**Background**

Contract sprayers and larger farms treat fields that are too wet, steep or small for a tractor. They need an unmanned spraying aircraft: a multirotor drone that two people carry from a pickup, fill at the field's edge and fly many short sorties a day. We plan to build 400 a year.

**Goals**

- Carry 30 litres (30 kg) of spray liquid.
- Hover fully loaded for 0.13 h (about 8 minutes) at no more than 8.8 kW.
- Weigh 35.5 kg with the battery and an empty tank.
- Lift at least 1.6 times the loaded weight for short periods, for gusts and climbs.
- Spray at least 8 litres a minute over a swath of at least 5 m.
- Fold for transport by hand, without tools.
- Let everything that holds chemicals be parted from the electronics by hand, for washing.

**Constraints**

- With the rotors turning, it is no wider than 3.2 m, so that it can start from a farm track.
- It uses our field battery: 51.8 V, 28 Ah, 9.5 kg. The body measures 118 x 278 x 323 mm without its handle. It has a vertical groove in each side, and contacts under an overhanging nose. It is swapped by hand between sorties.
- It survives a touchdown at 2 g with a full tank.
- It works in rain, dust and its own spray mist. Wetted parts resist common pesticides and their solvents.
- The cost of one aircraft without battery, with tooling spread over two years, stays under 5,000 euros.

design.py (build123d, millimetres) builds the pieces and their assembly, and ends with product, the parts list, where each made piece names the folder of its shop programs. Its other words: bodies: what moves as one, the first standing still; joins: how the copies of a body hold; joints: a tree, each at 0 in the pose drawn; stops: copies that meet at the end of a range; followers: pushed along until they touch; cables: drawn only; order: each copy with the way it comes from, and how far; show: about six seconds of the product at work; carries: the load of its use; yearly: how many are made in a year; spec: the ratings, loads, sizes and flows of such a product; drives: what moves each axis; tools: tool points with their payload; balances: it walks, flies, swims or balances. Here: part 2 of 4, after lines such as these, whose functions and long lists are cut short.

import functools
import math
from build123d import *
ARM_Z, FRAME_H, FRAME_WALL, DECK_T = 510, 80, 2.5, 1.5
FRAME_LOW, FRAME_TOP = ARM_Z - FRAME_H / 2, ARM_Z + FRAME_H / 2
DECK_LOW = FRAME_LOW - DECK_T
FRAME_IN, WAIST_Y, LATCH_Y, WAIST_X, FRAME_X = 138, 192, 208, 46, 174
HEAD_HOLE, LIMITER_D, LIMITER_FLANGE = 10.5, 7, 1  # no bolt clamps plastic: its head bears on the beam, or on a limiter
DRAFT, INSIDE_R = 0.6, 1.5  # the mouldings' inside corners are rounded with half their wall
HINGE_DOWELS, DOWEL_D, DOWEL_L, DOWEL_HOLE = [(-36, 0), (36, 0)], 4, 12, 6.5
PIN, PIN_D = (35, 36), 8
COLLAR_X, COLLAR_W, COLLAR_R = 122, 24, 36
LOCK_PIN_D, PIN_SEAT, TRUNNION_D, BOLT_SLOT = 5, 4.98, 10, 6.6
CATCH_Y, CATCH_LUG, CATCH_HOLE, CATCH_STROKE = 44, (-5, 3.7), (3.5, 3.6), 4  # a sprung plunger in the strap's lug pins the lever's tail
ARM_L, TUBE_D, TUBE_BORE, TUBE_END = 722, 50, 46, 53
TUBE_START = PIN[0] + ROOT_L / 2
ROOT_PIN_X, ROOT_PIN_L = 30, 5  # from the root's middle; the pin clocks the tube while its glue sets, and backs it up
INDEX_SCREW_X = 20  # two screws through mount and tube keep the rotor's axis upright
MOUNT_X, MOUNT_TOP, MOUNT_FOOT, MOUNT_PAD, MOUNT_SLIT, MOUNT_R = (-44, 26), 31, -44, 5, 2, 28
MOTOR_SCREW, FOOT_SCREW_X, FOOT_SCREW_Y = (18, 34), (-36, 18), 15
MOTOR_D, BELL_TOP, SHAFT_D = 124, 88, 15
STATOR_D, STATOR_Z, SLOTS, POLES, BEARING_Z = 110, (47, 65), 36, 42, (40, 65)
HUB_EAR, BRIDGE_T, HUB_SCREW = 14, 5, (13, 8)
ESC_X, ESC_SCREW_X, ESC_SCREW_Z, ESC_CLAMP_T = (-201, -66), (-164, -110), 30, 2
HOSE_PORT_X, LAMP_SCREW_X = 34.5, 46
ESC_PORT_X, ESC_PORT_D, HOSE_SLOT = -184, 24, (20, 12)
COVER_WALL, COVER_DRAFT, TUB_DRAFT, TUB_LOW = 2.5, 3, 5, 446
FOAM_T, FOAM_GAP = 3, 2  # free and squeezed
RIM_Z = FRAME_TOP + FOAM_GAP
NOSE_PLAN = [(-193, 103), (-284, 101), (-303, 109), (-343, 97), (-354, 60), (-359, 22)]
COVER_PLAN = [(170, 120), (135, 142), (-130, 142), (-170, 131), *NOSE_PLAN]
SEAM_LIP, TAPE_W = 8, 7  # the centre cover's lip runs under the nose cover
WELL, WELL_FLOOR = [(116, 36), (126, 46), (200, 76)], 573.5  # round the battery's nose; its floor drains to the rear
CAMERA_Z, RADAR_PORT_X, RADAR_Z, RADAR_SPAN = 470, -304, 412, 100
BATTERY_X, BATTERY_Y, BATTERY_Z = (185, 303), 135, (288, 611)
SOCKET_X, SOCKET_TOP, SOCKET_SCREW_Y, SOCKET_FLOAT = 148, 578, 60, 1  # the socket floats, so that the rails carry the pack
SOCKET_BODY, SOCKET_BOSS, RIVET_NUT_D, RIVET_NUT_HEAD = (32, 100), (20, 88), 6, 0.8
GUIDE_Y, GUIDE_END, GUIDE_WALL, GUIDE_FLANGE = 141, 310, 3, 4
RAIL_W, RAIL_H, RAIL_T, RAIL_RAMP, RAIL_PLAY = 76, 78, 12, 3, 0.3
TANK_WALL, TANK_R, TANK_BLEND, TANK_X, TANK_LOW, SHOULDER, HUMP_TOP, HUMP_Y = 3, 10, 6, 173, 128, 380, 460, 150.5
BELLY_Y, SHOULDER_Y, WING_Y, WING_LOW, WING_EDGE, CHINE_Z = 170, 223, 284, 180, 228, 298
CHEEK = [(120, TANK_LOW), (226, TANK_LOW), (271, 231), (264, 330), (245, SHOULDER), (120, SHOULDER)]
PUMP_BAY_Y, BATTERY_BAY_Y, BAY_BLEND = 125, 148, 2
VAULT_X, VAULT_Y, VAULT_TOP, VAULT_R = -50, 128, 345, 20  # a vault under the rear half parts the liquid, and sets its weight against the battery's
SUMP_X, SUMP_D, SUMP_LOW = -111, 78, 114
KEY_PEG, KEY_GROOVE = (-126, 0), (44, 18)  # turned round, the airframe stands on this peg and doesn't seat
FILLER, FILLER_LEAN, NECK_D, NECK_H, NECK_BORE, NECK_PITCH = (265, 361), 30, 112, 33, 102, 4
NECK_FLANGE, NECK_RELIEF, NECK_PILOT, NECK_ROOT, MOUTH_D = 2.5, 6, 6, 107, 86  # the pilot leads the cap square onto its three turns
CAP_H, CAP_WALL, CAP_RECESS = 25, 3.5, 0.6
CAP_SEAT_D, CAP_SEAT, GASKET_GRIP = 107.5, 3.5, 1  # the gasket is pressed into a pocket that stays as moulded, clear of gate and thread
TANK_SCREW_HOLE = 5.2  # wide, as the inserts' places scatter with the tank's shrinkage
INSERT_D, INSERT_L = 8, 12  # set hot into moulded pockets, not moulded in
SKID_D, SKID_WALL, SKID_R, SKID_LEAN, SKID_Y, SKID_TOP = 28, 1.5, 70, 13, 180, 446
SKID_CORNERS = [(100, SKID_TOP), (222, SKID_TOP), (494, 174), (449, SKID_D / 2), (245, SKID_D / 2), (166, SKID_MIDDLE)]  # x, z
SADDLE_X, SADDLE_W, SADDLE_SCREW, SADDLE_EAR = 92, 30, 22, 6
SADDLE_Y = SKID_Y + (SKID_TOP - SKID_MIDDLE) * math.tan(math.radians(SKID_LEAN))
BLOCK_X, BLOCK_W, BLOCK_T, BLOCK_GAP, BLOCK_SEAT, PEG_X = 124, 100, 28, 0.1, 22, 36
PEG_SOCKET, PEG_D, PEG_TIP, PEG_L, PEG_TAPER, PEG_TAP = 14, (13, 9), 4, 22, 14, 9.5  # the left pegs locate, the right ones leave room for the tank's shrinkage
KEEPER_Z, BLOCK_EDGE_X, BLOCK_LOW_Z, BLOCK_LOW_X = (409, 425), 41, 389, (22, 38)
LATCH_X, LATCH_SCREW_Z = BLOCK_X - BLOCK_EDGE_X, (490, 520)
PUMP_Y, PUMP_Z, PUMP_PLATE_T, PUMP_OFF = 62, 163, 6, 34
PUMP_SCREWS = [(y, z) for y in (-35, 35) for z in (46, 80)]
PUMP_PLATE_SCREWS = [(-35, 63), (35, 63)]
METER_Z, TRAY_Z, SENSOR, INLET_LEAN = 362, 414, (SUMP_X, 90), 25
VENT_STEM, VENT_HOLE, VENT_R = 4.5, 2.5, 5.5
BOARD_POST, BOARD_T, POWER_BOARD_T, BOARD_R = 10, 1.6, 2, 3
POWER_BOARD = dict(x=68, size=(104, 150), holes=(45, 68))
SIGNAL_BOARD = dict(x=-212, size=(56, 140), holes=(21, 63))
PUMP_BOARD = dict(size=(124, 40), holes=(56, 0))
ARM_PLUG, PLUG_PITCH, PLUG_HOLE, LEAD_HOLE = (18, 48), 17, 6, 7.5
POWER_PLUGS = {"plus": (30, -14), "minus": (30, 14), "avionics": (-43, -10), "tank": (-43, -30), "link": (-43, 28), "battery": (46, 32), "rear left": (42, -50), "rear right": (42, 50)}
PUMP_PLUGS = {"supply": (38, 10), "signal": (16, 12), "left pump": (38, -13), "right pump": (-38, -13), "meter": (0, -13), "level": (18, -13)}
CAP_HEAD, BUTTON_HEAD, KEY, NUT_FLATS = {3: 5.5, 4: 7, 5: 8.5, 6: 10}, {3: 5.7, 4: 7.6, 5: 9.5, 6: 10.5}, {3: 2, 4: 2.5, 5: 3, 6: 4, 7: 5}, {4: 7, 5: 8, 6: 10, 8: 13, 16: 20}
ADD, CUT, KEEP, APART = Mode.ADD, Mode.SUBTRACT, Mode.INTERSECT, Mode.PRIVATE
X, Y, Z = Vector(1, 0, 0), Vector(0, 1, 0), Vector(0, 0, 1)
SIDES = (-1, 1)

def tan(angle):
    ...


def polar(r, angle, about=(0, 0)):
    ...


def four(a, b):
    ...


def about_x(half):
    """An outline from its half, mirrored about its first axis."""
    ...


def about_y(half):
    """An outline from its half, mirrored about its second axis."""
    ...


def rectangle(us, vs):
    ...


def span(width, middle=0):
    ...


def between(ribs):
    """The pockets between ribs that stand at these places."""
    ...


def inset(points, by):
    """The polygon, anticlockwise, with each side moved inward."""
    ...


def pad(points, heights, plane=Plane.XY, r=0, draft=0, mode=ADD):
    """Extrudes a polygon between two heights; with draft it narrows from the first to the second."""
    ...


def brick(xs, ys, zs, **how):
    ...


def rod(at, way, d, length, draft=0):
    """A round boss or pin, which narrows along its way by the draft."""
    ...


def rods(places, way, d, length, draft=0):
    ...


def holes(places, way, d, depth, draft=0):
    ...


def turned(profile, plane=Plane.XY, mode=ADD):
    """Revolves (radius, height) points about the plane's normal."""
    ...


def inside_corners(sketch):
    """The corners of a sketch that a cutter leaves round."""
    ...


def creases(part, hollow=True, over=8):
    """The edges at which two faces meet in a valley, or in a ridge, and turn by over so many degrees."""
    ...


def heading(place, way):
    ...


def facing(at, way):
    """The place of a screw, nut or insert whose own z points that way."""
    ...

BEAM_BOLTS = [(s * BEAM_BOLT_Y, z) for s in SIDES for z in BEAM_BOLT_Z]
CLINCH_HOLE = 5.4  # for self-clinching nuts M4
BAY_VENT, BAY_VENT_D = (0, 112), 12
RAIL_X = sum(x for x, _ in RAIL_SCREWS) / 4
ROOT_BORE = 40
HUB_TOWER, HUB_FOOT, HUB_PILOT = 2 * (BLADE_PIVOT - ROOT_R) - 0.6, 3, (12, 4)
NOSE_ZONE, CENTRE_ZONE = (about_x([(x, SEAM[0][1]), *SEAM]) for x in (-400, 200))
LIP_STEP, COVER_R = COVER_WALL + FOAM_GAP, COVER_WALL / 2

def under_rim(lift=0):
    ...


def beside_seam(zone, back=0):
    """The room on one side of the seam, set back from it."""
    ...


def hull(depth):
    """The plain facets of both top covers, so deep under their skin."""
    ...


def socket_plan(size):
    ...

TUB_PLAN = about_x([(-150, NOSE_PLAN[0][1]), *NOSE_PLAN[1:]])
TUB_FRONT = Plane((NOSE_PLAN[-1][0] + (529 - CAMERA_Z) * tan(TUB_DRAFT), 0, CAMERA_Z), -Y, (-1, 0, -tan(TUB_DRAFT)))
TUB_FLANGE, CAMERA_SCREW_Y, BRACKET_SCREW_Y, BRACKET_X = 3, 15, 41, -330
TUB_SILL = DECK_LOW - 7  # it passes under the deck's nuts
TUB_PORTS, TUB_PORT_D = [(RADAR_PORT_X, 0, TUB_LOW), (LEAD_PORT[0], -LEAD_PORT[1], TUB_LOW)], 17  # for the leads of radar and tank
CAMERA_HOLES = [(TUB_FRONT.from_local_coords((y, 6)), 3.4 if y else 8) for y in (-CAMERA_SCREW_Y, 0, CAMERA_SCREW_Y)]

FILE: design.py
@functools.cache
def tub_body(wall):
    with BuildPart() as body:
        pad(inset(TUB_PLAN, wall - (560 - 529) * tan(TUB_DRAFT)), (560, TUB_LOW + wall), draft=TUB_DRAFT)
        brick((-FRAME_X, 0), span(300), (400, 600), mode=CUT)
        if wall:
            pad([(-FRAME_X - wall - 0.5, TUB_LOW), (-FRAME_X, TUB_LOW), (-FRAME_X, TUB_SILL), (-FRAME_X - wall, TUB_SILL)], span(300), Plane.XZ, mode=CUT)
            fillet([e for e in creases(body.part, hollow=False, over=30) if e.center().X < -FRAME_X - wall and e.center().Z < FRAME_TOP], INSIDE_R)
    return body.part


def tub_flange(z):
    """The flange's thickness, which grows upward by its draft."""
    return TUB_FLANGE + (z - ARM_Z - 6) * tan(DRAFT)


def make_nose_tub(drilled=True):
    with BuildPart() as tub:
        add(tub_body(0))
        brick((-FRAME_X - tub_flange(RIM_Z), -150), span(268), (RIM_Z, FRAME_LOW + 4), draft=DRAFT)
        split(bisect_by=Plane.YZ.offset(-FRAME_X), keep=Keep.BOTTOM)
        pad(about_x([(-FRAME_X, 130), (-198, 101)]), (FRAME_TOP - COVER_WALL, FRAME_TOP))  # a ledge for the tape under the cover's shoulders
        fillet([e for e in creases(tub.part, over=60) if e.length > 2 * TUB_FLANGE], INSIDE_R)
        add(tub_body(COVER_WALL), mode=CUT)
        add(under_rim(-FOAM_GAP), mode=KEEP)
        split(bisect_by=Plane.YZ.offset(NOSE_PLAN[-1][0] + 1), keep=Keep.TOP)  # a flat for the gate
        holes([(-FRAME_X, y, ARM_Z) for y, z in BEAM_BOLTS if not z], -X, LIMITER_D, TUB_FLANGE + 1)
        holes([(-FRAME_X, y, ARM_Z + z) for y, z in BEAM_BOLTS if z], -X, HEAD_HOLE, TUB_FLANGE + 1, 1)
        holes([(BRACKET_X, s * BRACKET_SCREW_Y, TUB_LOW) for s in SIDES], Z, 4.5, COVER_WALL)
        holes(TUB_PORTS, Z, TUB_PORT_D, COVER_WALL)
        if drilled:
            for at, d in CAMERA_HOLES:
                holes([at], -TUB_FRONT.z_dir, d, COVER_WALL + 1)
    return tub.part


def make_rim_tape():
    """Runs round under both covers, over frame, beams and tub"""
    with BuildPart() as tape:
        pad(inset(about_x(COVER_PLAN), -2), (505, 560))
        pad(inset(about_x(COVER_PLAN), TAPE_W - 2), (505, 560), mode=CUT)
        add(under_rim(FOAM_T - FOAM_GAP), mode=KEEP)
        add(under_rim(-FOAM_GAP), mode=CUT)
    return tape.part


def make_seam_tape():
    """Lies on the centre cover's lip"""
    with BuildPart() as tape:
        add(hull(LIP_STEP - FOAM_T))
        add(beside_seam(CENTRE_ZONE, -SEAM_LIP), mode=KEEP)
        add([hull(LIP_STEP), beside_seam(CENTRE_ZONE, TAPE_W - SEAM_LIP), under_rim(FOAM_T - FOAM_GAP)], mode=CUT)
    return tape.part


def make_sill_seal():
    """Under the deck, it shuts the gap over the tub's sill"""
    with BuildPart() as seal:
        brick(span(10, -FRAME_X - 2), span(186), (DECK_LOW - 10, DECK_LOW))
    return seal.part


BRACKET_T, BRACKET_W, BRACKET_LEG = 2, 24, TUB_LOW - RADAR_Z + 8


def make_radar_bracket():
    with BuildPart() as bracket:
        with BuildSketch(Plane.YZ):
            RectangleRounded(RADAR_SPAN + 2 * BRACKET_T, 4 * BRACKET_LEG, 2 * BRACKET_T, align=(Align.CENTER, Align.MAX))
            with Locations((0, -BRACKET_T)):
                RectangleRounded(RADAR_SPAN, 3 * BRACKET_LEG, BRACKET_T, align=(Align.CENTER, Align.MAX), mode=CUT)
            Rectangle(2 * RADAR_SPAN, 2 * BRACKET_LEG, mode=KEEP)
        extrude(amount=BRACKET_W / 2, both=True)
        holes([(0, s * BRACKET_SCREW_Y, 0) for s in SIDES], -Z, 4.5, BRACKET_T)
        holes([(-4, -RADAR_SPAN, RADAR_Z - TUB_LOW)], Y, 4.5, 2 * RADAR_SPAN)
    return bracket.part


# Tank and landing gear

HALF_TURNS = [Rot(0, 0, 180), Rot(0, 0, 0)]  # left, right
FILLERS = [turn * Pos(0, *FILLER) * Rot(-FILLER_LEAN, 0, 0) for turn in HALF_TURNS]
TANK_FRONT = Plane((-TANK_X, 0, 0), -Y, -X)  # seen from the nose: x to the right, y up
OUTLET_SCREW, METER_SCREW, TRAY_SCREW, SENSOR_SCREW = 22, 30, 74, 24
FRONT_INSERTS = dict(plate=[(s * PUMP_Y + u, PUMP_Z + v) for s in SIDES for u, v in PUMP_PLATE_SCREWS],
                     meter=[(s * METER_SCREW, METER_Z - 22) for s in SIDES], tray=[(s * TRAY_SCREW, TRAY_Z) for s in SIDES])
SADDLE_INSERTS = [(x, y + s * SADDLE_SCREW, WING_LOW) for x, y in four(SADDLE_X, SADDLE_Y) for s in SIDES]
BLOCK_INSERTS = [(x + s * BLOCK_LOW_X[0], y, BLOCK_LOW_Z) for x, y in four(BLOCK_X, HUMP_Y) for s in SIDES]
SENSOR_INSERTS = [(SENSOR[0], SENSOR[1] + s * SENSOR_SCREW, TANK_LOW) for s in SIDES]
OUTLET_INSERTS = [(SUMP_X + s * OUTLET_SCREW, 0, SUMP_LOW) for s in SIDES]
FLUSH_SEATS = [*(facing(TANK_FRONT.from_local_coords(p), -X) for group in FRONT_INSERTS.values() for p in group),
               *(facing(at, -Z) for at in SADDLE_INSERTS + SENSOR_INSERTS + OUTLET_INSERTS)]
BLOCK_SEATS = [facing(at, Y * at[1]) for at in BLOCK_INSERTS]
INSERT_PROUD = SKID_Y - BLOCK_T - HUMP_Y  # those of the leg blocks stand proud, and the blocks bear on them
INSERTS = [*FLUSH_SEATS, *(at * Pos(0, 0, INSERT_PROUD) for at in BLOCK_SEATS)]
CHINE_Y = SHOULDER_Y + (WING_Y - SHOULDER_Y) * (SHOULDER - CHINE_Z) / (SHOULDER - WING_EDGE)


def tank_cheek(sx, sy, wall):
    """One of the four lobes beside the pump bay and the battery bay."""
    bay = BATTERY_BAY_Y if sx > 0 else PUMP_BAY_Y
    section = [(bay, TANK_LOW), (BELLY_Y, TANK_LOW), (CHINE_Y, CHINE_Z), (SHOULDER_Y, SHOULDER), (bay, SHOULDER)]
    with BuildPart() as cheek:
        pad(inset([(sy * y, z) for y, z in section], wall), span(600), Plane.YZ)
        pad(inset([(sx * x, z) for x, z in CHEEK], wall), span(600), Plane.XZ, mode=KEEP)
        fillet(cheek.edges(), TANK_R - wall)
    return cheek.part


def filler_boss(wall):
    with BuildPart() as boss:
        brick(span(156 - 2 * wall), span(136 - 2 * wall), (-110, -wall), r=32 - wall)
        fillet(boss.edges().group_by(Axis.Z)[-1], TANK_R - wall)
    return boss.part


def insert_seat(wall, deep):
    """The round-ended pocket of an insert; with a wall, its boss inside the tank."""
    r = INSERT_D / 2 + wall
    with BuildPart() as boss:
        with BuildSketch(Plane.XZ):
            with BuildLine():
                Polyline((0, -deep - r), (0, 0), *([(r + 1.4 * wall, 0), (r, -1.4 * wall)] if wall else [(r, 0)]), (r, -deep))
                RadiusArc((r, -deep), (0, -deep - r), r)
            make_face()
        revolve()
    return boss.part


def tank_hollows(wall):
    """The vault, and the groove for the airframe's key peg."""
    wide, deep = KEY_GROOVE
    with BuildPart() as hollows:
        fillet(brick((VAULT_X - wall, 300), span(2 * (VAULT_Y + wall)), (0, VAULT_TOP + wall)).edges(), VAULT_R + wall)
        brick((-300, KEY_PEG[0] + wide / 2 + wall), span(wide + 2 * wall), (HUMP_TOP - deep - wall, 600))
        fillet(hollows.edges(Select.LAST), TANK_BLEND + wall)
    return hollows.part


def tank_sump(wall):
    with BuildPart() as sump:
        turned([(0, SUMP_LOW + wall), (SUMP_D / 2 - wall * tan(30), SUMP_LOW + wall), (SUMP_D / 2 + (20 - 2 * wall) * tan(30), SUMP_LOW + 20), (0, SUMP_LOW + 20)], Plane((SUMP_X, 0, 0)))
        fillet(sump.edges().sort_by(Axis.Z)[0], TANK_BLEND - wall)
    return sump.part


@functools.cache
def tank_body(wall):
    """The tank as its mould shapes it; with a wall, the room inside."""
    armpit = BELLY_Y + (CHINE_Y - BELLY_Y) * (WING_LOW - TANK_LOW) / (CHINE_Z - TANK_LOW)
    section = about_y([(BELLY_Y, TANK_LOW), (armpit, WING_LOW), (WING_Y, WING_LOW), (WING_Y, WING_EDGE), (SHOULDER_Y, SHOULDER), (HUMP_Y, SHOULDER), (HUMP_Y, HUMP_TOP)])
    hollows = [Vector(0, s * y, z) for s in SIDES for y, z in ((armpit, WING_LOW), (HUMP_Y, SHOULDER))]
    boss, deep_seat, shallow_seat = filler_boss(wall), insert_seat(wall, INSERT_L), insert_seat(wall, INSERT_L - INSERT_PROUD)
    with BuildPart() as body:
        pad(inset(section, wall), span(2 * (TANK_X - wall)), Plane.YZ)
        fillet([e for e in body.edges() if min((e.center() - p).length for p in hollows) > 10], TANK_R - wall)
        add(tank_hollows(wall), mode=CUT)
        fillet(creases(body.part, hollow=False), TANK_R - 2 - wall)
        add(tank_sump(wall))
        fillet([e for e in creases(body.part) if abs((e @ 0.5).Y) < VAULT_Y], TANK_BLEND + wall)
        add([tank_cheek(sx, sy, wall) for sx, sy in four(1, 1)])
        with Locations(FILLERS):
            add(boss)
        fillet([e for e in creases(body.part) if abs((e @ 0.5).Y) > BELLY_Y], TANK_BLEND + wall)
        fillet(creases(body.part), BAY_BLEND + wall)
        with Locations(FLUSH_SEATS):
            add(deep_seat, mode=CUT)
        with Locations(BLOCK_SEATS):
            add(shallow_seat, mode=CUT)
        if not wall:
            for place in FILLERS:  # the lug for a cap's tether, without its eye
                pad([(60, -34), (70, -34), (77, -26), (77, -11), (60, -11)], span(3), Plane(place * Plane.YZ.location))
    return body.part


OUTLET_D = 20


def make_tank():
    """Holds 30 litres up to the mouths of its fillers, and drains through its sump."""
    with BuildPart() as tank:
        add(tank_body(0))
        add(tank_body(TANK_WALL), mode=CUT)
        for place in FILLERS:
            holes([place.position], heading(place, -Z), MOUTH_D, 2 * TANK_WALL)
        holes([(SUMP_X, 0, SUMP_LOW)], Z, OUTLET_D, 2 * TANK_WALL)
    return tank.part


def make_filler_neck(threaded=True):
    """Welded into the tank's mouth. Its thread is cut, not moulded"""
    r, root, bore, spigot, low, high = NECK_D / 2, NECK_ROOT / 2, NECK_BORE / 2, MOUTH_D / 2 - 0.15, NECK_FLANGE, NECK_H - NECK_PILOT
    screw = [(root, low), (root, low + NECK_RELIEF), (r, low + NECK_RELIEF), (r, high - 1), (root, high), (root, NECK_H)]
    if not threaded:
        screw = [(r + 0.4, low), (r + 0.15, high - 0.7), (root + 0.3, high + 0.3), (root + 0.15, NECK_H)]
    with BuildPart() as neck:
        turned([(bore, NECK_H), (bore - 0.4, low), (spigot - 3.2, low), (spigot - 3, -10), (spigot - 0.2, -10), (spigot, 0), (r + 3, 0), (r + 3, low), *screw])
    return neck.part


def make_filler_cap(threaded=True):
    """Its underside seats on the gasket at z = 0. Its thread is cut, not moulded"""
    r, low = NECK_D / 2, CAP_WALL - CAP_H
    plain = CAP_SEAT if threaded else -low
    bore = [(CAP_SEAT_D / 2, 0), (CAP_SEAT_D / 2 + plain * tan(DRAFT), -plain), *[(r, -plain), (r, low)] * threaded]
    with BuildPart() as cap:
        turned([(0, CAP_RECESS), (NECK_BORE / 2 - 1 - CAP_RECESS, CAP_RECESS), (NECK_BORE / 2 - 1, 0), *bore, (r + 2.5, low), (r + 2.2, CAP_WALL - 2), (r + 0.5, CAP_WALL), (34, CAP_WALL), (33, CAP_WALL + 0.8), (31, CAP_WALL + 0.8),
                (30, CAP_WALL), (14, CAP_WALL), (13, CAP_WALL + 0.8), (0, CAP_WALL + 0.8)])
        spokes = [Plane.XY.rotated((0, 0, 30 * k)) for k in range(12)]
        add([pad(about_x([(r + 3.75, 2), (r + 1, 9)]), (low, CAP_WALL - 2.5), spoke, draft=1, mode=APART) for spoke in spokes])
        add([brick((40, r), span(4), (CAP_WALL, CAP_WALL + 3), plane=spoke, draft=10, mode=APART) for spoke in spokes[::3]])
        holes([(0, 0, CAP_RECESS)], Z, VENT_STEM, CAP_WALL + 1, -1)
        holes([(*polar(VENT_R, 90 * k), 0) for k in range(4)], Z, VENT_HOLE, CAP_WALL + 1, -1)
    return cap.part


def make_cap_gasket():
    """Closed-cell foam, which a hand squeezes by a third"""
    with BuildPart() as gasket:
        with BuildSketch():
            Circle((CAP_SEAT_D + GASKET_GRIP) / 2)
            Circle(NECK_BORE / 2 - 2, mode=CUT)
        extrude(amount=FOAM_T)
    return gasket.part


SKID_PATH = about_y([(x, (z - SKID_TOP) / math.cos(math.radians(SKID_LEAN))) for x, z in SKID_CORNERS])


def make_skid():
    """One tube, bent in its own plane: two legs, two feet and the raised middle that carries the tank."""
    with BuildPart() as skid:
        with BuildLine():
            FilletPolyline(*SKID_PATH, radius=SKID_R)
        with BuildSketch(Plane.YZ.offset(SKID_PATH[0][0])):
            Circle(SKID_D / 2)
            Circle(SKID_D / 2 - SKID_WALL, mode=CUT)
        sweep()
        across = Vector(0, *polar(1, 90 + SKID_LEAN))
        holes([X * s * BLOCK_X - across * SKID_D for s in SIDES], across, 4.5, 2 * SKID_D)
    return skid.part


BLOCK_HOLES = [*((s * BLOCK_EDGE_X, z - SKID_TOP) for s in SIDES for z in KEEPER_Z), *((s * x, BLOCK_LOW_Z - SKID_TOP) for s in SIDES for x in BLOCK_LOW_X), (0, 0)]
BLOCK_Y, BLOCK_FLOOR, BLOCK_BOSS = (SHOULDER + 0.5 - SKID_TOP, DECK_LOW - SKID_TOP), 3, 12
BLOCK_RIB_X, BLOCK_RIB_Y = (-48, -14, 14, 48), (BLOCK_Y[0] + 2, -48, *(z - SKID_TOP for z in KEEPER_Z), -10.5, 0, BLOCK_Y[1] - 2.5)
BARREL_BLEND, BARREL_ROOT_R, FLOOR_ROOT_R = 16, 0.6, 1  # the tube's barrel flows into the floor, and the ribs' roots are rounded on both
BLOCK_CORES, BLOCK_CORE_D = [(16.5, -60.5, 23), (38, -62.2, 19), (46.6, -37, 19), (46.6, -19.5, 19), (14, 18, 3)], 3.5  # x, y, depth: cored from the back where bosses and ribs join the rim


def block_barrel():
    """The floor under a leg block's ribs, which arches over the tube and the pegs' sockets."""
    with BuildPart() as barrel:
        with BuildSketch(Plane.YZ) as section:
            Circle(SKID_D / 2 + BLOCK_FLOOR)
            with Locations((0, BLOCK_FLOOR)):
                Rectangle(2 * BLOCK_W, SKID_D, align=(Align.CENTER, Align.MAX))
            fillet(inside_corners(section.sketch_local), BARREL_BLEND)
        extrude(amount=BLOCK_W, both=True)
        add([Solid.make_cylinder(PEG_SOCKET / 2 + 4, 30, Plane((s * PEG_X, 10, 0), -Z, Y)) for s in SIDES])
        split(bisect_by=Plane.XY.offset(1))
        fillet(creases(barrel.part), INSIDE_R)
    return barrel.part


def rooted(room, r):
    """A leg block's pocket, rounded all round its floor."""
    with BuildPart() as pocket:
        add(room)
        fillet([e for e in creases(pocket.part, hollow=False) if e.center().Z < BLOCK_SEAT], r)
    return pocket.part


def block_pockets():
    """The rooms between a leg block's ribs and bosses."""
    margin = INSIDE_R - (BLOCK_T - BLOCK_FLOOR) * tan(DRAFT)
    with BuildPart() as rooms:
        with BuildSketch(Plane.XY.offset(BLOCK_T)):
            for xs in between(BLOCK_RIB_X):
                for ys in between(BLOCK_RIB_Y):
                    Polygon(*inset(rectangle(xs, ys), margin), align=None)
            with Locations(BLOCK_HOLES):
                Circle(BLOCK_BOSS / 2 + margin, mode=CUT)
            offset(amount=INSIDE_R)
        extrude(amount=BLOCK_FLOOR - BLOCK_T, taper=DRAFT)
        add(block_barrel(), mode=CUT)
    return [rooted(room, BARREL_ROOT_R if room.center().Y > BLOCK_RIB_Y[3] else FLOOR_ROOT_R) for room in rooms.solids()]


def make_leg_block():
    """Half of a clamp round the skid's end: x along the tube, y up, ribs and nut traps toward z."""
    with BuildPart() as block:
        brick(span(BLOCK_W), BLOCK_Y, (BLOCK_GAP, BLOCK_T), r=3, draft=DRAFT)
        add(block_pockets(), mode=CUT)
        for x, y, deep in BLOCK_CORES:
            holes([(s * x, y, BLOCK_GAP) for s in SIDES], Z, BLOCK_CORE_D, deep, DRAFT)
        add([pad([polar(4.15, 60 * k, p) for k in range(6)], (BLOCK_SEAT, BLOCK_T), draft=-DRAFT, mode=APART) for p in BLOCK_HOLES], mode=CUT)
        holes([(*p, BLOCK_SEAT) for p in BLOCK_HOLES], -Z, 4.5, BLOCK_SEAT, -DRAFT)
        holes([(s * BLOCK_LOW_X[0], BLOCK_LOW_Z - SKID_TOP, BLOCK_SEAT) for s in SIDES], -Z, TANK_SCREW_HOLE, BLOCK_SEAT, -DRAFT)
        holes([(-BLOCK_W / 2, 0, 0)], X, SKID_D, BLOCK_W)
        sockets = [(s * PEG_X, BLOCK_Y[1], 0) for s in SIDES]  # countersunk, for the airframe's pegs
        holes(sockets, -Y, PEG_SOCKET, 12)
        holes(sockets, -Y, PEG_SOCKET + 2, 2.5, 25)
    return block.part


def saddle_section():
    top = SKID_D / 2 - 0.3  # short of the tank, so that the screws squeeze the tube
    with BuildSketch() as section:
        Polygon(*about_y([(13, -36), (13, -15), (17, -8), (17, top - SADDLE_EAR), (SADDLE_SCREW + 6, top - SADDLE_EAR), (SADDLE_SCREW + 6, top)]), align=None)
        fillet(section.vertices(), 1)
        Circle(SKID_D / 2, mode=CUT)
        Rectangle(SKID_D, 20, align=(Align.CENTER, Align.MIN), mode=CUT)
        with Locations((0, -25)):
            RectangleRounded(20, 16, 2, mode=CUT)
    return section.sketch


def make_skid_saddle():
    with BuildPart() as saddle:
        extrude(Plane.YZ * saddle_section(), SADDLE_W / 2, both=True)
        holes([(0, s * SADDLE_SCREW, 0) for s in SIDES], Z, TANK_SCREW_HOLE, SKID_D)
    return saddle.part


def make_pump_plate():
    with BuildPart() as plate:
        with BuildSketch():
            with Locations((0, PUMP_PLATE_SCREWS[0][1])):
                RectangleRounded(84, 50, 6)
                RectangleRounded(48, 22, 6, mode=CUT)
            with Locations(PUMP_SCREWS):
                Circle(2, mode=CUT)
            with Locations(PUMP_PLATE_SCREWS):
                Circle(2.5, mode=CUT)
        extrude(amount=PUMP_PLATE_T)
    return plate.part


TRAY_WALL, TRAY_SEAT, LID_POST, LID_T, LID_PORT_D = 2.5, 7, 30, 2, 7
LID_Z = TRAY_SEAT + BOARD_T + LID_POST
TRAY_H = LID_Z - FOAM_GAP


def tray_plan(more):
    """The pump board's outline, so much larger all round."""
    return rectangle(*(span(size + 2 * more) for size in PUMP_BOARD["size"]))


def make_board_tray():
    """With its lid, the pump board's sealed box"""
    with BuildPart() as tray:
        pad(tray_plan(TRAY_WALL + 1.5), (0, TRAY_H), r=6, draft=DRAFT)
        brick(span(2 * TRAY_SCREW + 14), span(16), (0, UNIT_EAR), r=7, draft=1)
        pad(tray_plan(1), (TRAY_WALL, TRAY_H), r=3, draft=-DRAFT, mode=CUT)
        fillet([e for e in creases(tray.part) if e.length > UNIT_EAR + 1], TRAY_WALL / 2)
        rods([(*p, TRAY_WALL) for p in about_y([PUMP_BOARD["holes"]])], Z, 10, TRAY_SEAT - TRAY_WALL, 1)
        fillet(ShapeList(creases(tray.part)).filter_by(GeomType.CIRCLE), TRAY_WALL / 4)
        for s in SIDES:
            holes([(s * PUMP_BOARD["holes"][0], 0, TRAY_SEAT)], -Z, 5, 5.5)
            holes([(s * TRAY_SCREW, 0, 0)], Z, 5.5, UNIT_EAR)
    return tray.part


def make_tray_gasket():
    with BuildPart() as gasket:
        pad(tray_plan(5), (0, FOAM_T), r=7)
        pad(tray_plan(0), (0, FOAM_T), r=2, mode=CUT)
    return gasket.part


def make_tray_lid():
    """Each lead leaves through a grommet over its plug"""
    with BuildPart() as lid:
        pad(tray_plan(5), (0, LID_T), r=7)
        holes([(*p, 0) for p in about_y([PUMP_BOARD["holes"]])], Z, 4.3, LID_T)
        holes([(*p, 0) for p in PUMP_PLUGS.values()], Z, LID_PORT_D, LID_T)
    return lid.part


def board(size, places, thickness, wire_holes=()):
    with BuildPart() as card:
        with BuildSketch():
            RectangleRounded(*size, BOARD_R)
            with Locations(sorted(set(four(*places)))):
                Circle(2.15, mode=CUT)
            for at, d in wire_holes:
                with Locations(at):
                    Circle(d / 2, mode=CUT)
        extrude(amount=thickness)
    return card.part


def make_power_board():
    pins = [(u, y) for x, y in four(*ARM_PLUG) for u in span(PLUG_PITCH, x)]
    return board(POWER_BOARD["size"], POWER_BOARD["holes"], POWER_BOARD_T, [(pins, PLUG_HOLE), ([POWER_PLUGS["plus"], POWER_PLUGS["minus"]], LEAD_HOLE)])


def make_signal_board():
    return board(SIGNAL_BOARD["size"], SIGNAL_BOARD["holes"], BOARD_T)


def make_pump_board():
    return board(PUMP_BOARD["size"], PUMP_BOARD["holes"], BOARD_T)


# Standard parts

def hexagon(flats, turn=0):
    return [polar(flats / math.sqrt(3), 60 * k + turn) for k in range(6)]


def shank(d, length):
    return [(d / 2, 0), (d / 2, 0.12 * d - length), (0.38 * d, -length), (0, -length)]


@functools.cache
def cap_screw(d, length):
    """ISO 4762"""
    r = CAP_HEAD[d] / 2
    with BuildPart() as screw:
        turned([(0, d), (r - 0.3, d), (r, d - 0.4), (r, 0), *shank(d, length)])
        pad(hexagon(KEY[d + 1]), (0.45 * d, d), mode=CUT)
    return screw.part


@functools.cache
def button_screw(d, length):
    """ISO 7380"""
    r, high = BUTTON_HEAD[d] / 2, 0.55 * d
    with BuildPart() as screw:
        turned([(0, high), (0.5 * r, high), (0.9 * r, 0.4 * high), (r, 0.15 * high), (r, 0), *shank(d, length)])
        pad(hexagon(KEY[d]), (0.3 * high, high), mode=CUT)
    return screw.part


@functools.cache
def lock_nut(d):
    """ISO 10511"""
    high = {4: 3.2, 5: 4.7, 6: 5.2}[d]
    with BuildPart() as nut:
        pad(hexagon(NUT_FLATS[d]), (0, high))
        rod((0, 0, high), Z, NUT_FLATS[d] - 0.5, 1.6, 18)
        holes([(0, 0, 0)], Z, d, 10)
    return nut.part


@functools.cache
def ring(bore, outside, width):
    """A washer or a bearing's ring."""
    with BuildPart() as piece:
        turned(rectangle((bore / 2, outside / 2), (0, width)))
    return piece.part


@functools.cache
def post(length):
    """A hexagon spacer, M4 male below and female above."""
    with BuildPart() as spacer:
        pad(hexagon(7), (0, length))
        rod((0, 0, 0), -Z, 4, 6)
        holes([(0, 0, length)], -Z, 4, 8)
    return spacer.part


@functools.cache
def limiter(bore, outside, length):
    """A flanged sleeve that takes a screw's clamping force."""
    with BuildPart() as sleeve:
        turned([(bore / 2, 0), (outside / 2, 0), (outside / 2, length), (6, length), (6, length + LIMITER_FLANGE), (bore / 2, length + LIMITER_FLANGE)])
    return sleeve.part


def make_lock_pin(length=COLLAR_W):
    """ISO 2338"""
    with BuildPart() as pin:
        rod((0, 0, 0), Z, LOCK_PIN_D, length)
        chamfer(pin.edges().filter_by(GeomType.CIRCLE), 0.5)
    return pin.part


@functools.cache
def spring_pin(length):
    """ISO 8752, as it sits in its hole."""
    with BuildPart() as pin:
        rod((0, 0, 0), Z, DOWEL_D, length)
        chamfer(pin.edges().filter_by(GeomType.CIRCLE), 0.3)
        holes([(0, 0, 0)], Z, DOWEL_D - 1.6, length)
    return pin.part


CATCH_THREAD = CATCH_LUG[1] - CATCH_LUG[0]


def make_plunger_body():
    with BuildPart() as body:
        pad(hexagon(8), (-3, 0))
        rod((0, 0, 0), Z, 6, CATCH_THREAD)
        holes([(0, 0, -3)], Z, 3.05, CATCH_THREAD + 3)
        holes([(0, 0, 1)], Z, 4.2, CATCH_STROKE + 1)
    return body.part


def make_plunger_pin():
    """With its collar and knob."""
    tip = CATCH_THREAD + CATCH_HOLE[1]
    with BuildPart() as pin:
        turned([(0, -11), (4.5, -11), (6, -9.5), (6, -8), (3.5, -6), (3.5, -3), (1.5, -3), (1.5, CATCH_STROKE + 1), (2.05, CATCH_STROKE + 1), (2.05, CATCH_STROKE + 2),
                (1.5, CATCH_STROKE + 2), (1.5, tip - 0.4), (1.1, tip), (0, tip)])
    return pin.part


EYE_BOLT_L = 50


def make_eye_bolt():
    """DIN 444 B, M5; the eye is at the origin."""
    with BuildPart() as bolt:
        Cylinder(6, 6, rotation=(0, 90, 0))
        rod((0, -4, 0), -Y, 5, EYE_BOLT_L - 4)
        holes([(-3, 0, 0)], X, LOCK_PIN_D + 0.06, 6)
    return bolt.part

def make_antenna_nut():
    """ISO 4035 M8"""
    with BuildPart() as nut:
        pad(hexagon(NUT_FLATS[8]), (0, 4))
        holes([(0, 0, 0)], Z, 8, 4)
    return nut.part


def make_clinch_nut():
    with BuildPart() as nut:
        turned([(2, -0.9), (CLINCH_HOLE / 2, -0.9), (CLINCH_HOLE / 2, 0), (3.95, 0), (3.95, 2), (2, 2)])
    return nut.part


def make_rivet_nut():
    """Drawn without the fold that setting raises under the wall"""
    with BuildPart() as nut:
        turned([(2, -9), (RIVET_NUT_D / 2, -9), (RIVET_NUT_D / 2, 0), (4.5, 0), (4.5, RIVET_NUT_HEAD), (2, RIVET_NUT_HEAD)])
    return nut.part


def make_bay_vent():
    with BuildPart() as vent:
        add(grommet(BAY_VENT_D, DECK_T))
        rod((0, 0, 0), Z, BAY_VENT_D - 2, 0.5)
    return vent.part


def make_tank_insert():
    """Drawn at its pocket's size, without the knurl that melts 0.4 into the wall"""
    with BuildPart() as insert:
        rod((0, 0, 0), -Z, INSERT_D, INSERT_L)
        holes([(0, 0, 0)], -Z, 4, INSERT_L - 1)
    return insert.part


@functools.cache
def grommet(hole, wall):
    with BuildPart() as piece:
        r = hole / 2
        turned([(r - 1.5, -1.5), (r + 2, -1.5), (r + 2, 0), (r, 0), (r, wall), (r + 2, wall), (r + 2, wall + 1.5), (r - 1.5, wall + 1.5)])
    return piece.part


# Bought units of the arms

def hose_slot(more=0):
    with BuildSketch() as slot:
        with Locations((HOSE_PORT_X, 0)):
            SlotOverall(*(size + 2 * more for size in HOSE_SLOT), rotation=90)
    return slot.sketch


def make_arm_tube():
    """Its origin is under the rotor."""
    with BuildPart() as tube:
        turned(rectangle((TUBE_BORE / 2, TUBE_D / 2), (TUBE_START - ARM_L, TUBE_END)), Plane.YZ)
        holes([(ESC_PORT_X, 0, 0)], Z, ESC_PORT_D, TUBE_D)
        extrude(hose_slot(), -TUBE_D, mode=CUT)
        holes([(LAMP_SCREW_X, -TUBE_D, 0)], Y, 3.4, 2 * TUBE_D)
        holes([(INDEX_SCREW_X, -TUBE_D, 0)], Y, 4.2, 2 * TUBE_D)
        holes([(PIN[0] + ROOT_PIN_X - ARM_L, 0, 0)], -Z, DOWEL_D, TUBE_D)
    return tube.part


def make_harness_bush():
    """A bell mouth in the arm's root, to which the sleeved bundle of leads is tied"""
    r = ROOT_BORE / 2
    with BuildPart() as bush:
        turned([(r - 1, -2), (r + 2, -2), (r + 2, 0), (r, 0), (r, 14), (r - 1, 15), (r - 3, 15), (r - 3, 2)])
    return bush.part


def make_hose_grommet(blind=False):
    """As it lies in the tube's wall"""
    with BuildPart() as piece:
        turned(rectangle((TUBE_BORE / 2 - 1.2, TUBE_D / 2 + 1.2), (0, TUBE_END)), Plane.YZ)
        extrude(hose_slot(2), -TUBE_D, mode=KEEP)
        if not blind:
            extrude(hose_slot(-1.2), -TUBE_D, mode=CUT)
        add(make_arm_tube(), mode=CUT)
    return piece.part


def make_esc_pad():
    """Squeezed under the controller, it draws the clamp against the tube, and its collar lines the cable port"""
    with BuildPart() as foam:
        turned(rectangle((TUBE_D / 2, TUBE_D / 2 + FOAM_T), ESC_X), Plane.YZ)
        pad(about_y([(0, 0), polar(TUBE_D, 50)]), ESC_X, Plane.YZ, mode=KEEP)
        rod((ESC_PORT_X, 0, 19), Z, ESC_PORT_D, TUBE_D / 2 - 18.8)
        holes([(ESC_PORT_X, 0, 0)], Z, ESC_PORT_D - 3, TUBE_D)
    return foam.part


def make_motor_base():
    with BuildPart() as base:
        turned([(16, MOUNT_TOP), (MOTOR_D / 2 - 4, MOUNT_TOP), (MOTOR_D / 2 - 1, 35), (MOTOR_D / 2 - 1, 39), (44, 39), (44, 42), (20, 42), (20, 74), (16, 74),
                (16, BEARING_Z[1]), (14.5, BEARING_Z[1]), (14.5, BEARING_Z[0] + 9), (16, BEARING_Z[0] + 9)])
        holes([(*p, MOUNT_TOP) for p in four(*MOTOR_SCREW)], Z, 4, 9)
        holes([(*polar(51, 30 * k + 15), MOUNT_TOP) for k in range(12)], Z, 10, 10)  # air inlets
    return base.part


def make_motor_stator():
    """Laminated teeth on a spoked carrier"""
    with BuildPart() as stator:
        with BuildSketch(Plane.XY.offset(STATOR_Z[0])):
            Circle(STATOR_D / 2)
            with PolarLocations(STATOR_D / 2 - 5, SLOTS):
                Rectangle(14, 3.6, mode=CUT)
            with PolarLocations(30, 8):
                Circle(7, mode=CUT)
            Circle(20, mode=CUT)
        extrude(amount=STATOR_Z[1] - STATOR_Z[0])
    return stator.part


def make_motor_winding():
    """The coils' ends on one face of the stator"""
    with BuildPart() as winding:
        turned([(43, 0), (53, 0), (52, 3), (50, 4), (46, 4), (44, 3)])
    return winding.part


def make_motor_magnets():
    """The magnets in their steel yoke"""
    with BuildPart() as magnets:
        with BuildSketch(Plane.XY.offset(STATOR_Z[0] - 1)):
            Circle(MOTOR_D / 2 - 1.5)
            Circle(STATOR_D / 2 + 0.5, mode=CUT)
            with PolarLocations(STATOR_D / 2 + 1, POLES):
                Rectangle(4, 1.4, mode=CUT)
        extrude(amount=STATOR_Z[1] - STATOR_Z[0] + 2)
    return magnets.part


def make_motor_rotor():
    """The bell with its shaft, fan slots and propeller face."""
    r = MOTOR_D / 2
    with BuildPart() as bell:
        turned([(0, 37), (9.5, 37), (9.5, BEARING_Z[0]), (SHAFT_D / 2, BEARING_Z[0]), (SHAFT_D / 2, 74), (10, 74), (10, 76), (24, 76), (28, 83), (r - 5, 79.5), (r - 1.5, 73),
                (r - 1.5, 40), (r, 40), (r, 74), (r - 2.5, 82), (34, BELL_TOP), (HUB_PILOT[0] / 2 - 0.03, BELL_TOP), (HUB_PILOT[0] / 2 - 0.03, BELL_TOP + HUB_PILOT[1] - 0.6),
                (HUB_PILOT[0] / 2 - 0.6, BELL_TOP + HUB_PILOT[1]), (0, BELL_TOP + HUB_PILOT[1])])
        with BuildSketch(Plane.XY.offset(74.5)):
            with PolarLocations(r - 2, 22):
                Rectangle(10, 13)
        extrude(amount=4.5, mode=CUT)
        holes([(y, x, BELL_TOP) for x, y in four(*HUB_SCREW)], -Z, 4, 10)
    return bell.part


def make_esc():
    with BuildPart() as esc:
        pad(about_y([(TUBE_D / 2, 20), (TUBE_D / 2, 37), (29, 39), (29, 53), (24, 57)]), ESC_X, Plane.YZ)
        holes([(ESC_X[0], 0, 0)], X, TUBE_D + 2 * FOAM_GAP, 200)
        add([pad(about_y([(28, 50), (28, 62), (23, 67)]), span(2.4, ESC_X[0] + 4 + 6.5 * k), Plane.YZ, mode=APART) for k in range(9)])
        brick((ESC_X[0] + 64, ESC_X[1] - 36), span(46), (56, 65), r=3, draft=8)
        for x in (-26, -10):  # guard over the phase leads
            pad(about_y([(30.5, 40), (30.5, 57), (24, 63)]), span(7, ESC_X[1] + x), Plane.YZ)
        for s in SIDES:
            holes([(x, s * TUBE_D / 2, ESC_SCREW_Z) for x in ESC_SCREW_X], Y * -s, 3, 8)
    return esc.part


def make_lamp():
    """A fluted clear lens on a spigot that stands in the tube's end."""
    with BuildPart() as lamp:
        turned([(16, -10), (TUBE_BORE / 2 - 0.1, -10), (TUBE_BORE / 2 - 0.1, 0), (26, 0), (26, 4), (20, 6), (18, 18), (14, 21), (0, 21), (0, 18), (14, 17), (16, 4)], Plane.YZ)
        holes([(8, *polar(20.5, 36 * k)) for k in range(10)], X, 6, 20)
        holes([(LAMP_SCREW_X - TUBE_END, -30, 0)], Y, 3, 60)
    return lamp.part


def make_lamp_led():
    with BuildPart() as led:
        turned([(0, 0), (15.95, 0), (15.95, 2), (6, 2), (5, 8), (0, 10)], Plane.YZ)
    return led.part


DISC_X, STALK_PLATE, ATOMISER_Z, DISC_Z = 70, 4, -200, -274
NOZZLE_INLET, INLET_BOSS = (25, 0, -186), 20
STALK_SCREWS = [(11, 15, -84), (DISC_X - 33, 7, ATOMISER_Z - 11), (DISC_X + 33, 7, ATOMISER_Z - 11)]


def make_nozzle_stalk():
    with BuildPart() as stalk:
        pad([(-12, MOUNT_FOOT - 1), (12, MOUNT_FOOT - 1), (22, -64), (22, -80), (62, -140), (82, ATOMISER_Z), (36, ATOMISER_Z), (34, -160), (2, -92), (-12, -68)], span(30), Plane.XZ, r=6)
        chamfer([e for e in stalk.edges() if abs(e.center().Y) > 14], 4)
        brick((FOOT_SCREW_X[0] - 6, FOOT_SCREW_X[1] + 6), span(42), (MOUNT_FOOT - STALK_PLATE, MOUNT_FOOT), r=5)
        rod((DISC_X, 0, ATOMISER_Z + 3), -Z, 50, 22)
        for x in (DISC_X - 28, DISC_X + 32):
            brick(span(20, x), span(14), (ATOMISER_Z - 17, ATOMISER_Z - 1), r=3)
        rod(NOZZLE_INLET, -Z, 15, INLET_BOSS)
        rod((NOZZLE_INLET[0], 0, NOZZLE_INLET[2] - 11), X, 12, 16)
        holes([NOZZLE_INLET], -Z, 8, INLET_BOSS)
        for s in SIDES:
            holes([(x, s * y, z) for x, y, z in STALK_SCREWS], Y * -s, 4, 7)
        holes([(DISC_X, 0, ATOMISER_Z)], -Z, 40, 30)
        holes([(x, s * FOOT_SCREW_Y, MOUNT_FOOT) for x in FOOT_SCREW_X for s in SIDES], -Z, 4.5, STALK_PLATE)
        holes([(x, s * FOOT_SCREW_Y, MOUNT_FOOT - STALK_PLATE) for x in FOOT_SCREW_X for s in SIDES], -Z, 8, 30)
    return stalk.part


def make_nozzle_motor():
    with BuildPart() as motor:
        turned([(0, ATOMISER_Z), (20, ATOMISER_Z), (20, -219), (26, -219), (26, -221), (20, -221), (20, -224), (17, -224), (17, -248), (22, -248), (22, -253), (3.05, -253), (3.05, -215), (0, -215)])
        with BuildSketch(Plane.XY.offset(-248)):
            with PolarLocations(18, 16):
                Rectangle(4, 2.4)
        extrude(amount=24)
    return motor.part


def make_nozzle_disc():
    with BuildPart() as disc:
        turned([(0, -215.5), (3, -215.5), (3, -254), (26, -254), (28, -258), (37, -261), (38, -263), (48, -267), (48, DISC_Z), (0, DISC_Z)])
    return disc.part


def make_drip_valve():
    """Screws into the nozzle's inlet, which its sprung diaphragm shuts when the pump stops"""
    with BuildPart() as valve:
        turned([(0, 7), (4, 7), (4, 0), (6.5, 0), (6.5, -9), (5, -11), (0, -11)])
    return valve.part


NOZZLE_PLUG = Plane((78, 12, -53), z_dir=(0.1, -0.5, -1))
NOZZLE_PLUG_L = 26


def make_nozzle_plug():
    with BuildPart() as plug:
        turned([(0, 0), (4, 0), (6, 6), (6, 10), (7.5, 10), (7.5, 17), (6, 17), (6, 20), (4, NOZZLE_PLUG_L), (0, NOZZLE_PLUG_L)])
    return plug.part


# Bought units of the airframe

BATTERY_MIDDLE = sum(BATTERY_X) / 2
POLE_Y, POLE_BLADES = 15, (-12, -6, 0, 6, 12)
SOCKET_BLADES = [s * POLE_Y + y for s in SIDES for y in POLE_BLADES]
GUIDE_PINS, GUIDE_PIN_D, GUIDE_PIN_L = [(SOCKET_X, s * 37, SOCKET_TOP) for s in SIDES], 7, 21  # they centre the socket before the blades enter
TOOTH_Z, TOOTH_H, BATTERY_CATCH, NOSE_TOP, BATTERY_VENT = 6, 3, 2.5, 602, (288, 112, BATTERY_Z[1])


def handle_tongue(side):
    """The end of the battery's handle, shut in under a pod"""
    return span(22, BATTERY_MIDDLE - 8), (side * 70, side * 95), (BATTERY_Z[1], BATTERY_Z[1] + 4)


def catch_slide(back=0, play=0):
    """The catch inside the pack's nose, a tooth in each guide pin's groove."""
    xs, tooth = (SOCKET_X + 4 - play, SOCKET_X + 8 + back), SOCKET_TOP + TOOTH_Z
    with BuildPart() as slide:
        brick((SOCKET_X + 4, xs[1]), span(20 + 2 * play), (NOSE_TOP - 3, NOSE_TOP))
        brick(xs, span(2 * GUIDE_PINS[1][1]), (NOSE_TOP - 7 - play, NOSE_TOP - 3 + play))
        for _, y, _ in GUIDE_PINS:
            brick(xs, span(8 + 2 * play, y), (tooth - play, NOSE_TOP - 3 + play))
            brick((SOCKET_X + 2.1 - play, xs[1]), span(8 + 2 * play, y), (tooth - play, tooth + TOOTH_H + play))
    return slide.part


def make_battery_catch():
    with BuildPart() as catch:
        add(catch_slide())
        brick((SOCKET_X + 1, SOCKET_X + 22), span(50), (NOSE_TOP, NOSE_TOP + 1.5), r=3)
        for y in (-9, 0, 9):
            pad([(SOCKET_X + 9, y - 3), (SOCKET_X + 16, y), (SOCKET_X + 9, y + 3)], (NOSE_TOP + 1.5, NOSE_TOP + 2.3))
    return catch.part


def make_battery():
    def plan(half, corner):
        return about_x([(BATTERY_X[1], half - 6), (BATTERY_X[1] - 6, half), (BATTERY_X[0] + corner, half), (BATTERY_X[0], half - corner)])

    low, top = BATTERY_Z
    foot, lean = low + 30, 15
    with BuildPart() as battery:
        pad(plan(BATTERY_Y, 9), (low, foot), r=4)
        brick(BATTERY_X, span(2 * BATTERY_Y), (foot, low), draft=lean, mode=KEEP)  # the tapered foot finds the bay from 8 aside
        pad(plan(BATTERY_Y, 9), (foot, FRAME_TOP), r=4)
        pad(plan(BATTERY_Y + 4, 12), (FRAME_TOP, 566), r=4)
        pad(plan(BATTERY_Y + 1, 10), (566, top - 4), r=4)
        pad(plan(BATTERY_Y + 1, 10), (top - 4, top), r=6, draft=40)
        pad(about_x([(BATTERY_X[0] + 5, 66), (130, 42), (121, 33)]), (SOCKET_TOP, NOSE_TOP), r=4)
        for s in SIDES:
            groove = rectangle(span(RAIL_W + 2 * RAIL_PLAY, RAIL_X), (s * (GUIDE_Y - RAIL_T - RAIL_PLAY), s * GUIDE_Y))
            pad(groove, (foot, FRAME_TOP), mode=CUT)
            pad(groove, (foot, low), draft=-lean, mode=CUT)
            brick((BATTERY_X[0] + 16, BATTERY_X[1] - 12), (s * BATTERY_Y, s * (BATTERY_Y + 3)), (566, top - 4))  # raised side panel
            brick(span(0.8, 266), (s * (BATTERY_Y + 3.2), s * GUIDE_Y), (FRAME_TOP, 566), mode=CUT)  # the case's seam
            brick((120, SOCKET_X), span(0.8, s * 25), (NOSE_TOP - 0.6, NOSE_TOP), mode=CUT)
            brick(span(58, BATTERY_MIDDLE - 8), span(44, s * 98), (top, top + 11), r=12, draft=10)
            brick(span(28, BATTERY_MIDDLE - 8), span(9, s * 98), (top + 6, top + 11), r=2, mode=CUT)
            brick(*handle_tongue(s), mode=CUT)
        with BuildSketch(Plane.XY.offset(top)):
            with Locations((BATTERY_X[0] + 44, 0)):
                with GridLocations(1, 6, 1, 24):
                    Rectangle(76, 2.5)
            with Locations(about_x([(BATTERY_X[0] + 13, 87)])):
                with GridLocations(1, 6, 1, 5):
                    Rectangle(14, 2.5)
        extrude(amount=-2, mode=CUT)
        wells = [(BATTERY_MIDDLE + x, y, top + 0.6) for x, y in four(48, 45)]  # for the screws of its lid
        rods(wells, -Z, 12, 3)
        holes(wells, -Z, 7, 4)
        holes([BATTERY_VENT], -Z, 8, 10)
        add([brick(span(16, SOCKET_X), span(2.2, y), (SOCKET_TOP, SOCKET_TOP + 15), mode=APART) for y in SOCKET_BLADES], mode=CUT)
        holes(GUIDE_PINS, Z, GUIDE_PIN_D + 0.1, GUIDE_PIN_L + 1)
        add(catch_slide(BATTERY_CATCH, 0.1), mode=CUT)
    return battery.part


def make_battery_vent():
    with BuildPart() as vent:
        turned([(0, -8), (4, -8), (4, 0), (7, 0), (7, 1), (9, 1), (9, 4), (8, 5), (0, 5)])
    return vent.part


def make_battery_handle():
    top = BATTERY_Z[1]
    with BuildPart() as handle:
        with BuildSketch(Plane.YZ.offset(BATTERY_MIDDLE - 8)):
            with BuildLine():
                FilletPolyline(*about_y([(75, top), (72, top + 36), (30, top + 48)]), radius=20)
                FilletPolyline(*about_y([(66, top), (64, top + 30), (29, top + 40)]), radius=13)
                for s in SIDES:
                    Line((s * 75, top), (s * 66, top))
            make_face()
        extrude(amount=11, both=True)
        add([brick(span(14, BATTERY_MIDDLE - 8), span(4, 9 * k), (top + 46.5, top + 50), mode=APART) for k in range(-3, 4)], mode=CUT)
        for s in SIDES:
            brick(*handle_tongue(s))
    return handle.part


def make_battery_panel():
    """The power switch and four charge lamps."""
    with BuildPart() as panel:
        brick((274, 294), span(64), (BATTERY_Z[1], BATTERY_Z[1] + 1), r=5)
        rod((284, 20, BATTERY_Z[1]), Z, 13, 2)
        for k in range(4):
            brick(span(8, 284), span(4, 4 - 9 * k), (BATTERY_Z[1], BATTERY_Z[1] + 1), mode=CUT)
    return panel.part


SOCKET_SEAT, SOCKET_EAR = WELL_FLOOR - COVER_WALL - FOAM_GAP, 4
SOCKET_SCREWS = [Pos(SOCKET_X, s * SOCKET_SCREW_Y, FRAME_TOP + RIVET_NUT_HEAD) for s in SIDES]


def make_battery_socket():
    """Its boss rises through the floor of the cover's well"""
    ear = FRAME_TOP + RIVET_NUT_HEAD
    with BuildPart() as socket:
        pad(socket_plan(SOCKET_BODY), (FRAME_TOP, SOCKET_SEAT), r=4)
        pad(socket_plan(SOCKET_BOSS), (SOCKET_SEAT, SOCKET_TOP - 0.5), r=3)
        brick(span(16, SOCKET_X), span(2 * SOCKET_SCREW_Y + 16), (ear, ear + SOCKET_EAR - 0.1), r=4)
        for s in SIDES:
            brick(span(14, SOCKET_X), span(26, s * POLE_Y), (SOCKET_TOP - 4.5, SOCKET_TOP), mode=CUT)
        holes(GUIDE_PINS, -Z, 5, 10.5)
        holes([at.position for at in SOCKET_SCREWS], Z, 6 + 2 * SOCKET_FLOAT, SOCKET_EAR)
    return socket.part


def make_socket_gasket():
    with BuildPart() as gasket:
        pad(socket_plan(SOCKET_BODY), (SOCKET_SEAT, SOCKET_SEAT + FOAM_T), r=4)
        pad(socket_plan(SOCKET_BOSS), (SOCKET_SEAT, SOCKET_TOP), r=3, mode=CUT)
    return gasket.part


def make_guide_pin():
    r, groove = GUIDE_PIN_D / 2, (TOOTH_Z - 0.6, TOOTH_Z + TOOTH_H + 0.3)
    with BuildPart() as pin:
        turned([(0, -10.5), (2.5, -10.5), (2.5, -0.5), (r, -0.5), (r, groove[0]), (2, groove[0]), (2, groove[1]), (r, groove[1]), (r, GUIDE_PIN_L - 6), (1, GUIDE_PIN_L), (0, GUIDE_PIN_L)])
    return pin.part


def make_socket_contact():
    """The five blades of one pole, thinned at their tips"""
    with BuildPart() as contact:
        brick(span(14), span(26), (-4.5, -0.5))
        for y in POLE_BLADES:
            brick(span(14), span(2, y), (-0.5, 11))
            brick(span(14), span(2, y), (11, 14), draft=12)
    return contact.part


UNIT_EAR = 3


def cased_unit(size):
    """A finned avionics case with two ears"""
    long, wide, high = size
    with BuildPart() as unit:
        brick(span(long), span(wide), (0, high), r=3)
        brick(span(long + 24), span(14), (0, UNIT_EAR), r=5)
        add([brick(span(long - 14), span(2.5, 6 * k), (high - 1.5, high), mode=APART) for k in range(-2, 3)], mode=CUT)
        holes([(s * (long / 2 + 6), 0, 0) for s in SIDES], Z, 4.5, UNIT_EAR)
    return unit.part


CONTROLLER_X, CONTROLLER, DAMPER_T = -286, (56, 78, 20), 4
GNSS_POST = 135


def make_flight_controller():
    with BuildPart() as unit:
        brick(span(CONTROLLER[0]), span(CONTROLLER[1]), (0, CONTROLLER[2]), r=4)
        chamfer(unit.edges().group_by(Axis.Z)[-1], 1.5)
        for k in range(-2, 3):
            brick((CONTROLLER[0] / 2 - 4, 40), span(10, 14 * k), (6, 13), mode=CUT)
    return unit.part


def make_damper():
    with BuildPart() as damper:
        brick(span(CONTROLLER[0] - 6), span(CONTROLLER[1] - 6), (0, DAMPER_T), r=3)
    return damper.part


def make_gnss_receiver():
    with BuildPart() as puck:
        turned([(0, -6), (2, -6), (2, 0), (30, 0), (31, 9), (26, 14), (0, 15)])
    return puck.part


def arm_plug(high):
    """One half of a keyed power plug, AS150U."""
    with BuildPart() as plug:
        pad(about_x([(16, 4), (12, 8), (-16, 8)]), (0, high), r=1)
    return plug.part


def make_arm_fuse():
    """Bolted to two terminals, which are soldered to the power board"""
    with BuildPart() as fuse:
        brick(span(40), span(10), (5, 7))
        brick(span(18), span(12), (3, 12), r=2)
        for s in SIDES:
            brick(span(10, s * 15), span(10), (0, 5))
            rod((s * 15, 0, 7), Z, 8, 4)
    return fuse.part


TANK_PLUG, TANK_PLUG_DROP, TANK_PLUG_TAIL = Pos(*TUB_PORTS[1]) * Rot(0, 0, 45), 21, 16


def make_tank_socket():
    """In the tub's floor."""
    with BuildPart() as socket:
        turned([(0, 8), (8, 8), (8, 0), (11, 0), (11, -3), (7, -3), (7, -11), (0, -11)])
    return socket.part


def make_tank_socket_nut():
    with BuildPart() as nut:
        pad(hexagon(NUT_FLATS[16]), (0, 4))
        holes([(0, 0, 0)], Z, 16, 4)
    return nut.part


def make_tank_plug():
    with BuildPart() as plug:
        turned([(0, -11), (7, -11), (7, -3), (10, -3), (10, -13), (8, -13), (8, -27), (6, -29), (0, -29)])
        rod((0, 0, -TANK_PLUG_DROP), X, 12, TANK_PLUG_TAIL)
    return plug.part


BASE_SCREW_X, BASE_T = 22, 7


def make_stub_antenna():
    with BuildPart() as antenna:
        turned([(0, -12), (4, -12), (4, 0), (17, 0), (17, 12), (12.5, 17), (12, 61), (10, 64), (0, 64)])
        brick(span(58), span(24), (0, BASE_T), r=8)
        holes([(s * BASE_SCREW_X, 0, 0) for s in SIDES], Z, 3, BASE_T)
    return antenna.part


def make_whip_antenna():
    """It leans outward along its own x."""
    with BuildPart() as antenna:
        turned([(0, -12), (4, -12), (4, 0), (8, 0), (8, 4), (6, 5), (6, 12), (0, 12)])
        turned([(0, 0), (4.5, 0), (3.5, 98), (2, 100), (0, 100)], Plane((0, 0, 8), z_dir=(tan(13), 0, 1)))
    return antenna.part


def make_camera():
    """Camera and two lamps in one case; z points forward from the nose."""
    with BuildPart() as camera:
        brick(span(102), (-16, 18), (0, 12), r=11, draft=4)
        rod((0, 0, 12), Z, 20, 5, 12)
        holes([(0, 0, 17)], -Z, 11, 2)
        for s in SIDES:
            rod((s * 35, 0, 12), Z, 25, 4, 12)
            holes([(s * 35, 0, 16)], -Z, 17, 3)
            holes([(s * CAMERA_SCREW_Y, 6, 0)], Z, 3, 9)
    return camera.part


def make_headlamp():
    with BuildPart() as lens:
        turned([(0, 0), (8.5, 0), (8.5, 3), (5, 5), (0, 5.5)])
    return lens.part


def make_radar():
    with BuildPart() as radar:
        brick(span(68), span(60), (-12, 12), plane=Plane.YZ, r=3)
        rod((0, -RADAR_SPAN / 2, 0), Y, 14, RADAR_SPAN)
        for s in SIDES:
            pad([(s * 49.5, -4), (s * 45, -4), (s * 33, -24), (s * 33, -29), (s * 36, -28)], span(6), Plane.YZ)
            holes([(0, s * RADAR_SPAN / 2, 0)], Y * -s, 4, 10)
    return radar.part


def make_radome():
    with BuildPart() as face:
        brick(span(60), span(53), (-13, -12), plane=Plane.YZ, r=2)
    return face.part


LATCH_BASE_T, KEEPER_T, KEEPER_TOP = 3, 5, 447
LATCH_PIVOT, BAIL_PIVOT, BAIL_D, BAIL_X, LATCH_OPEN = (475, 8), (491, 7), 4, 14.5, 90  # shut, the lever lies 6 degrees past centre
BAIL_HOOK = (KEEPER_TOP - 5.05, 6.8)  # just under the hook, without the bail's stretch


def make_latch_base():
    """x across, y up from the floor, z out from the frame. The safety catch stands in the lever's window, without its barb"""
    end = LATCH_PIVOT[0] - 5
    with BuildPart() as base:
        pad([(end, 0), (end, 7.5), (end + 2, 11), (518, 11), (520, 13), (526, 13), (532, 8), (532, 0)], span(19), Plane.YZ)
        rod((-11.5, *LATCH_PIVOT), X, BAIL_D, 23)
        brick(span(15), (end, 540), (LATCH_BASE_T, 14), mode=CUT)
        brick(span(6), span(7, 511), (LATCH_BASE_T, 17), r=1)
        holes([(0, z, 0) for z in LATCH_SCREW_Z], Z, 4.5, LATCH_BASE_T)
    return base.part


def make_latch_lever():
    end = LATCH_PIVOT[0] - 5
    with BuildPart() as lever:
        pad([(end, 3), (end, 15), (527, 15), (537, 11), (537, 3), (BAIL_PIVOT[0], 1.5)], span(23), Plane.YZ, r=1.5)
        pad([(end, 0), (end, 13), (527, 13), (535, 9.5), (535, 0)], span(19.2), Plane.YZ, mode=CUT)
        brick(span(11), span(13, 512), (13, 16), mode=CUT)
        holes([(-12, *LATCH_PIVOT), (-12, *BAIL_PIVOT)], X, BAIL_D + 0.1, 24)
    return lever.part


def make_latch_bail():
    half = [(9.7, *BAIL_PIVOT), (BAIL_X, *BAIL_PIVOT), (BAIL_X, *BAIL_HOOK)]
    with BuildPart() as bail:
        with BuildLine():
            FilletPolyline(*half, *((-x, y, z) for x, y, z in reversed(half)), radius=3)
        with BuildSketch(Plane(half[0], z_dir=X)):
            Circle(BAIL_D / 2)
        sweep()
    return bail.part
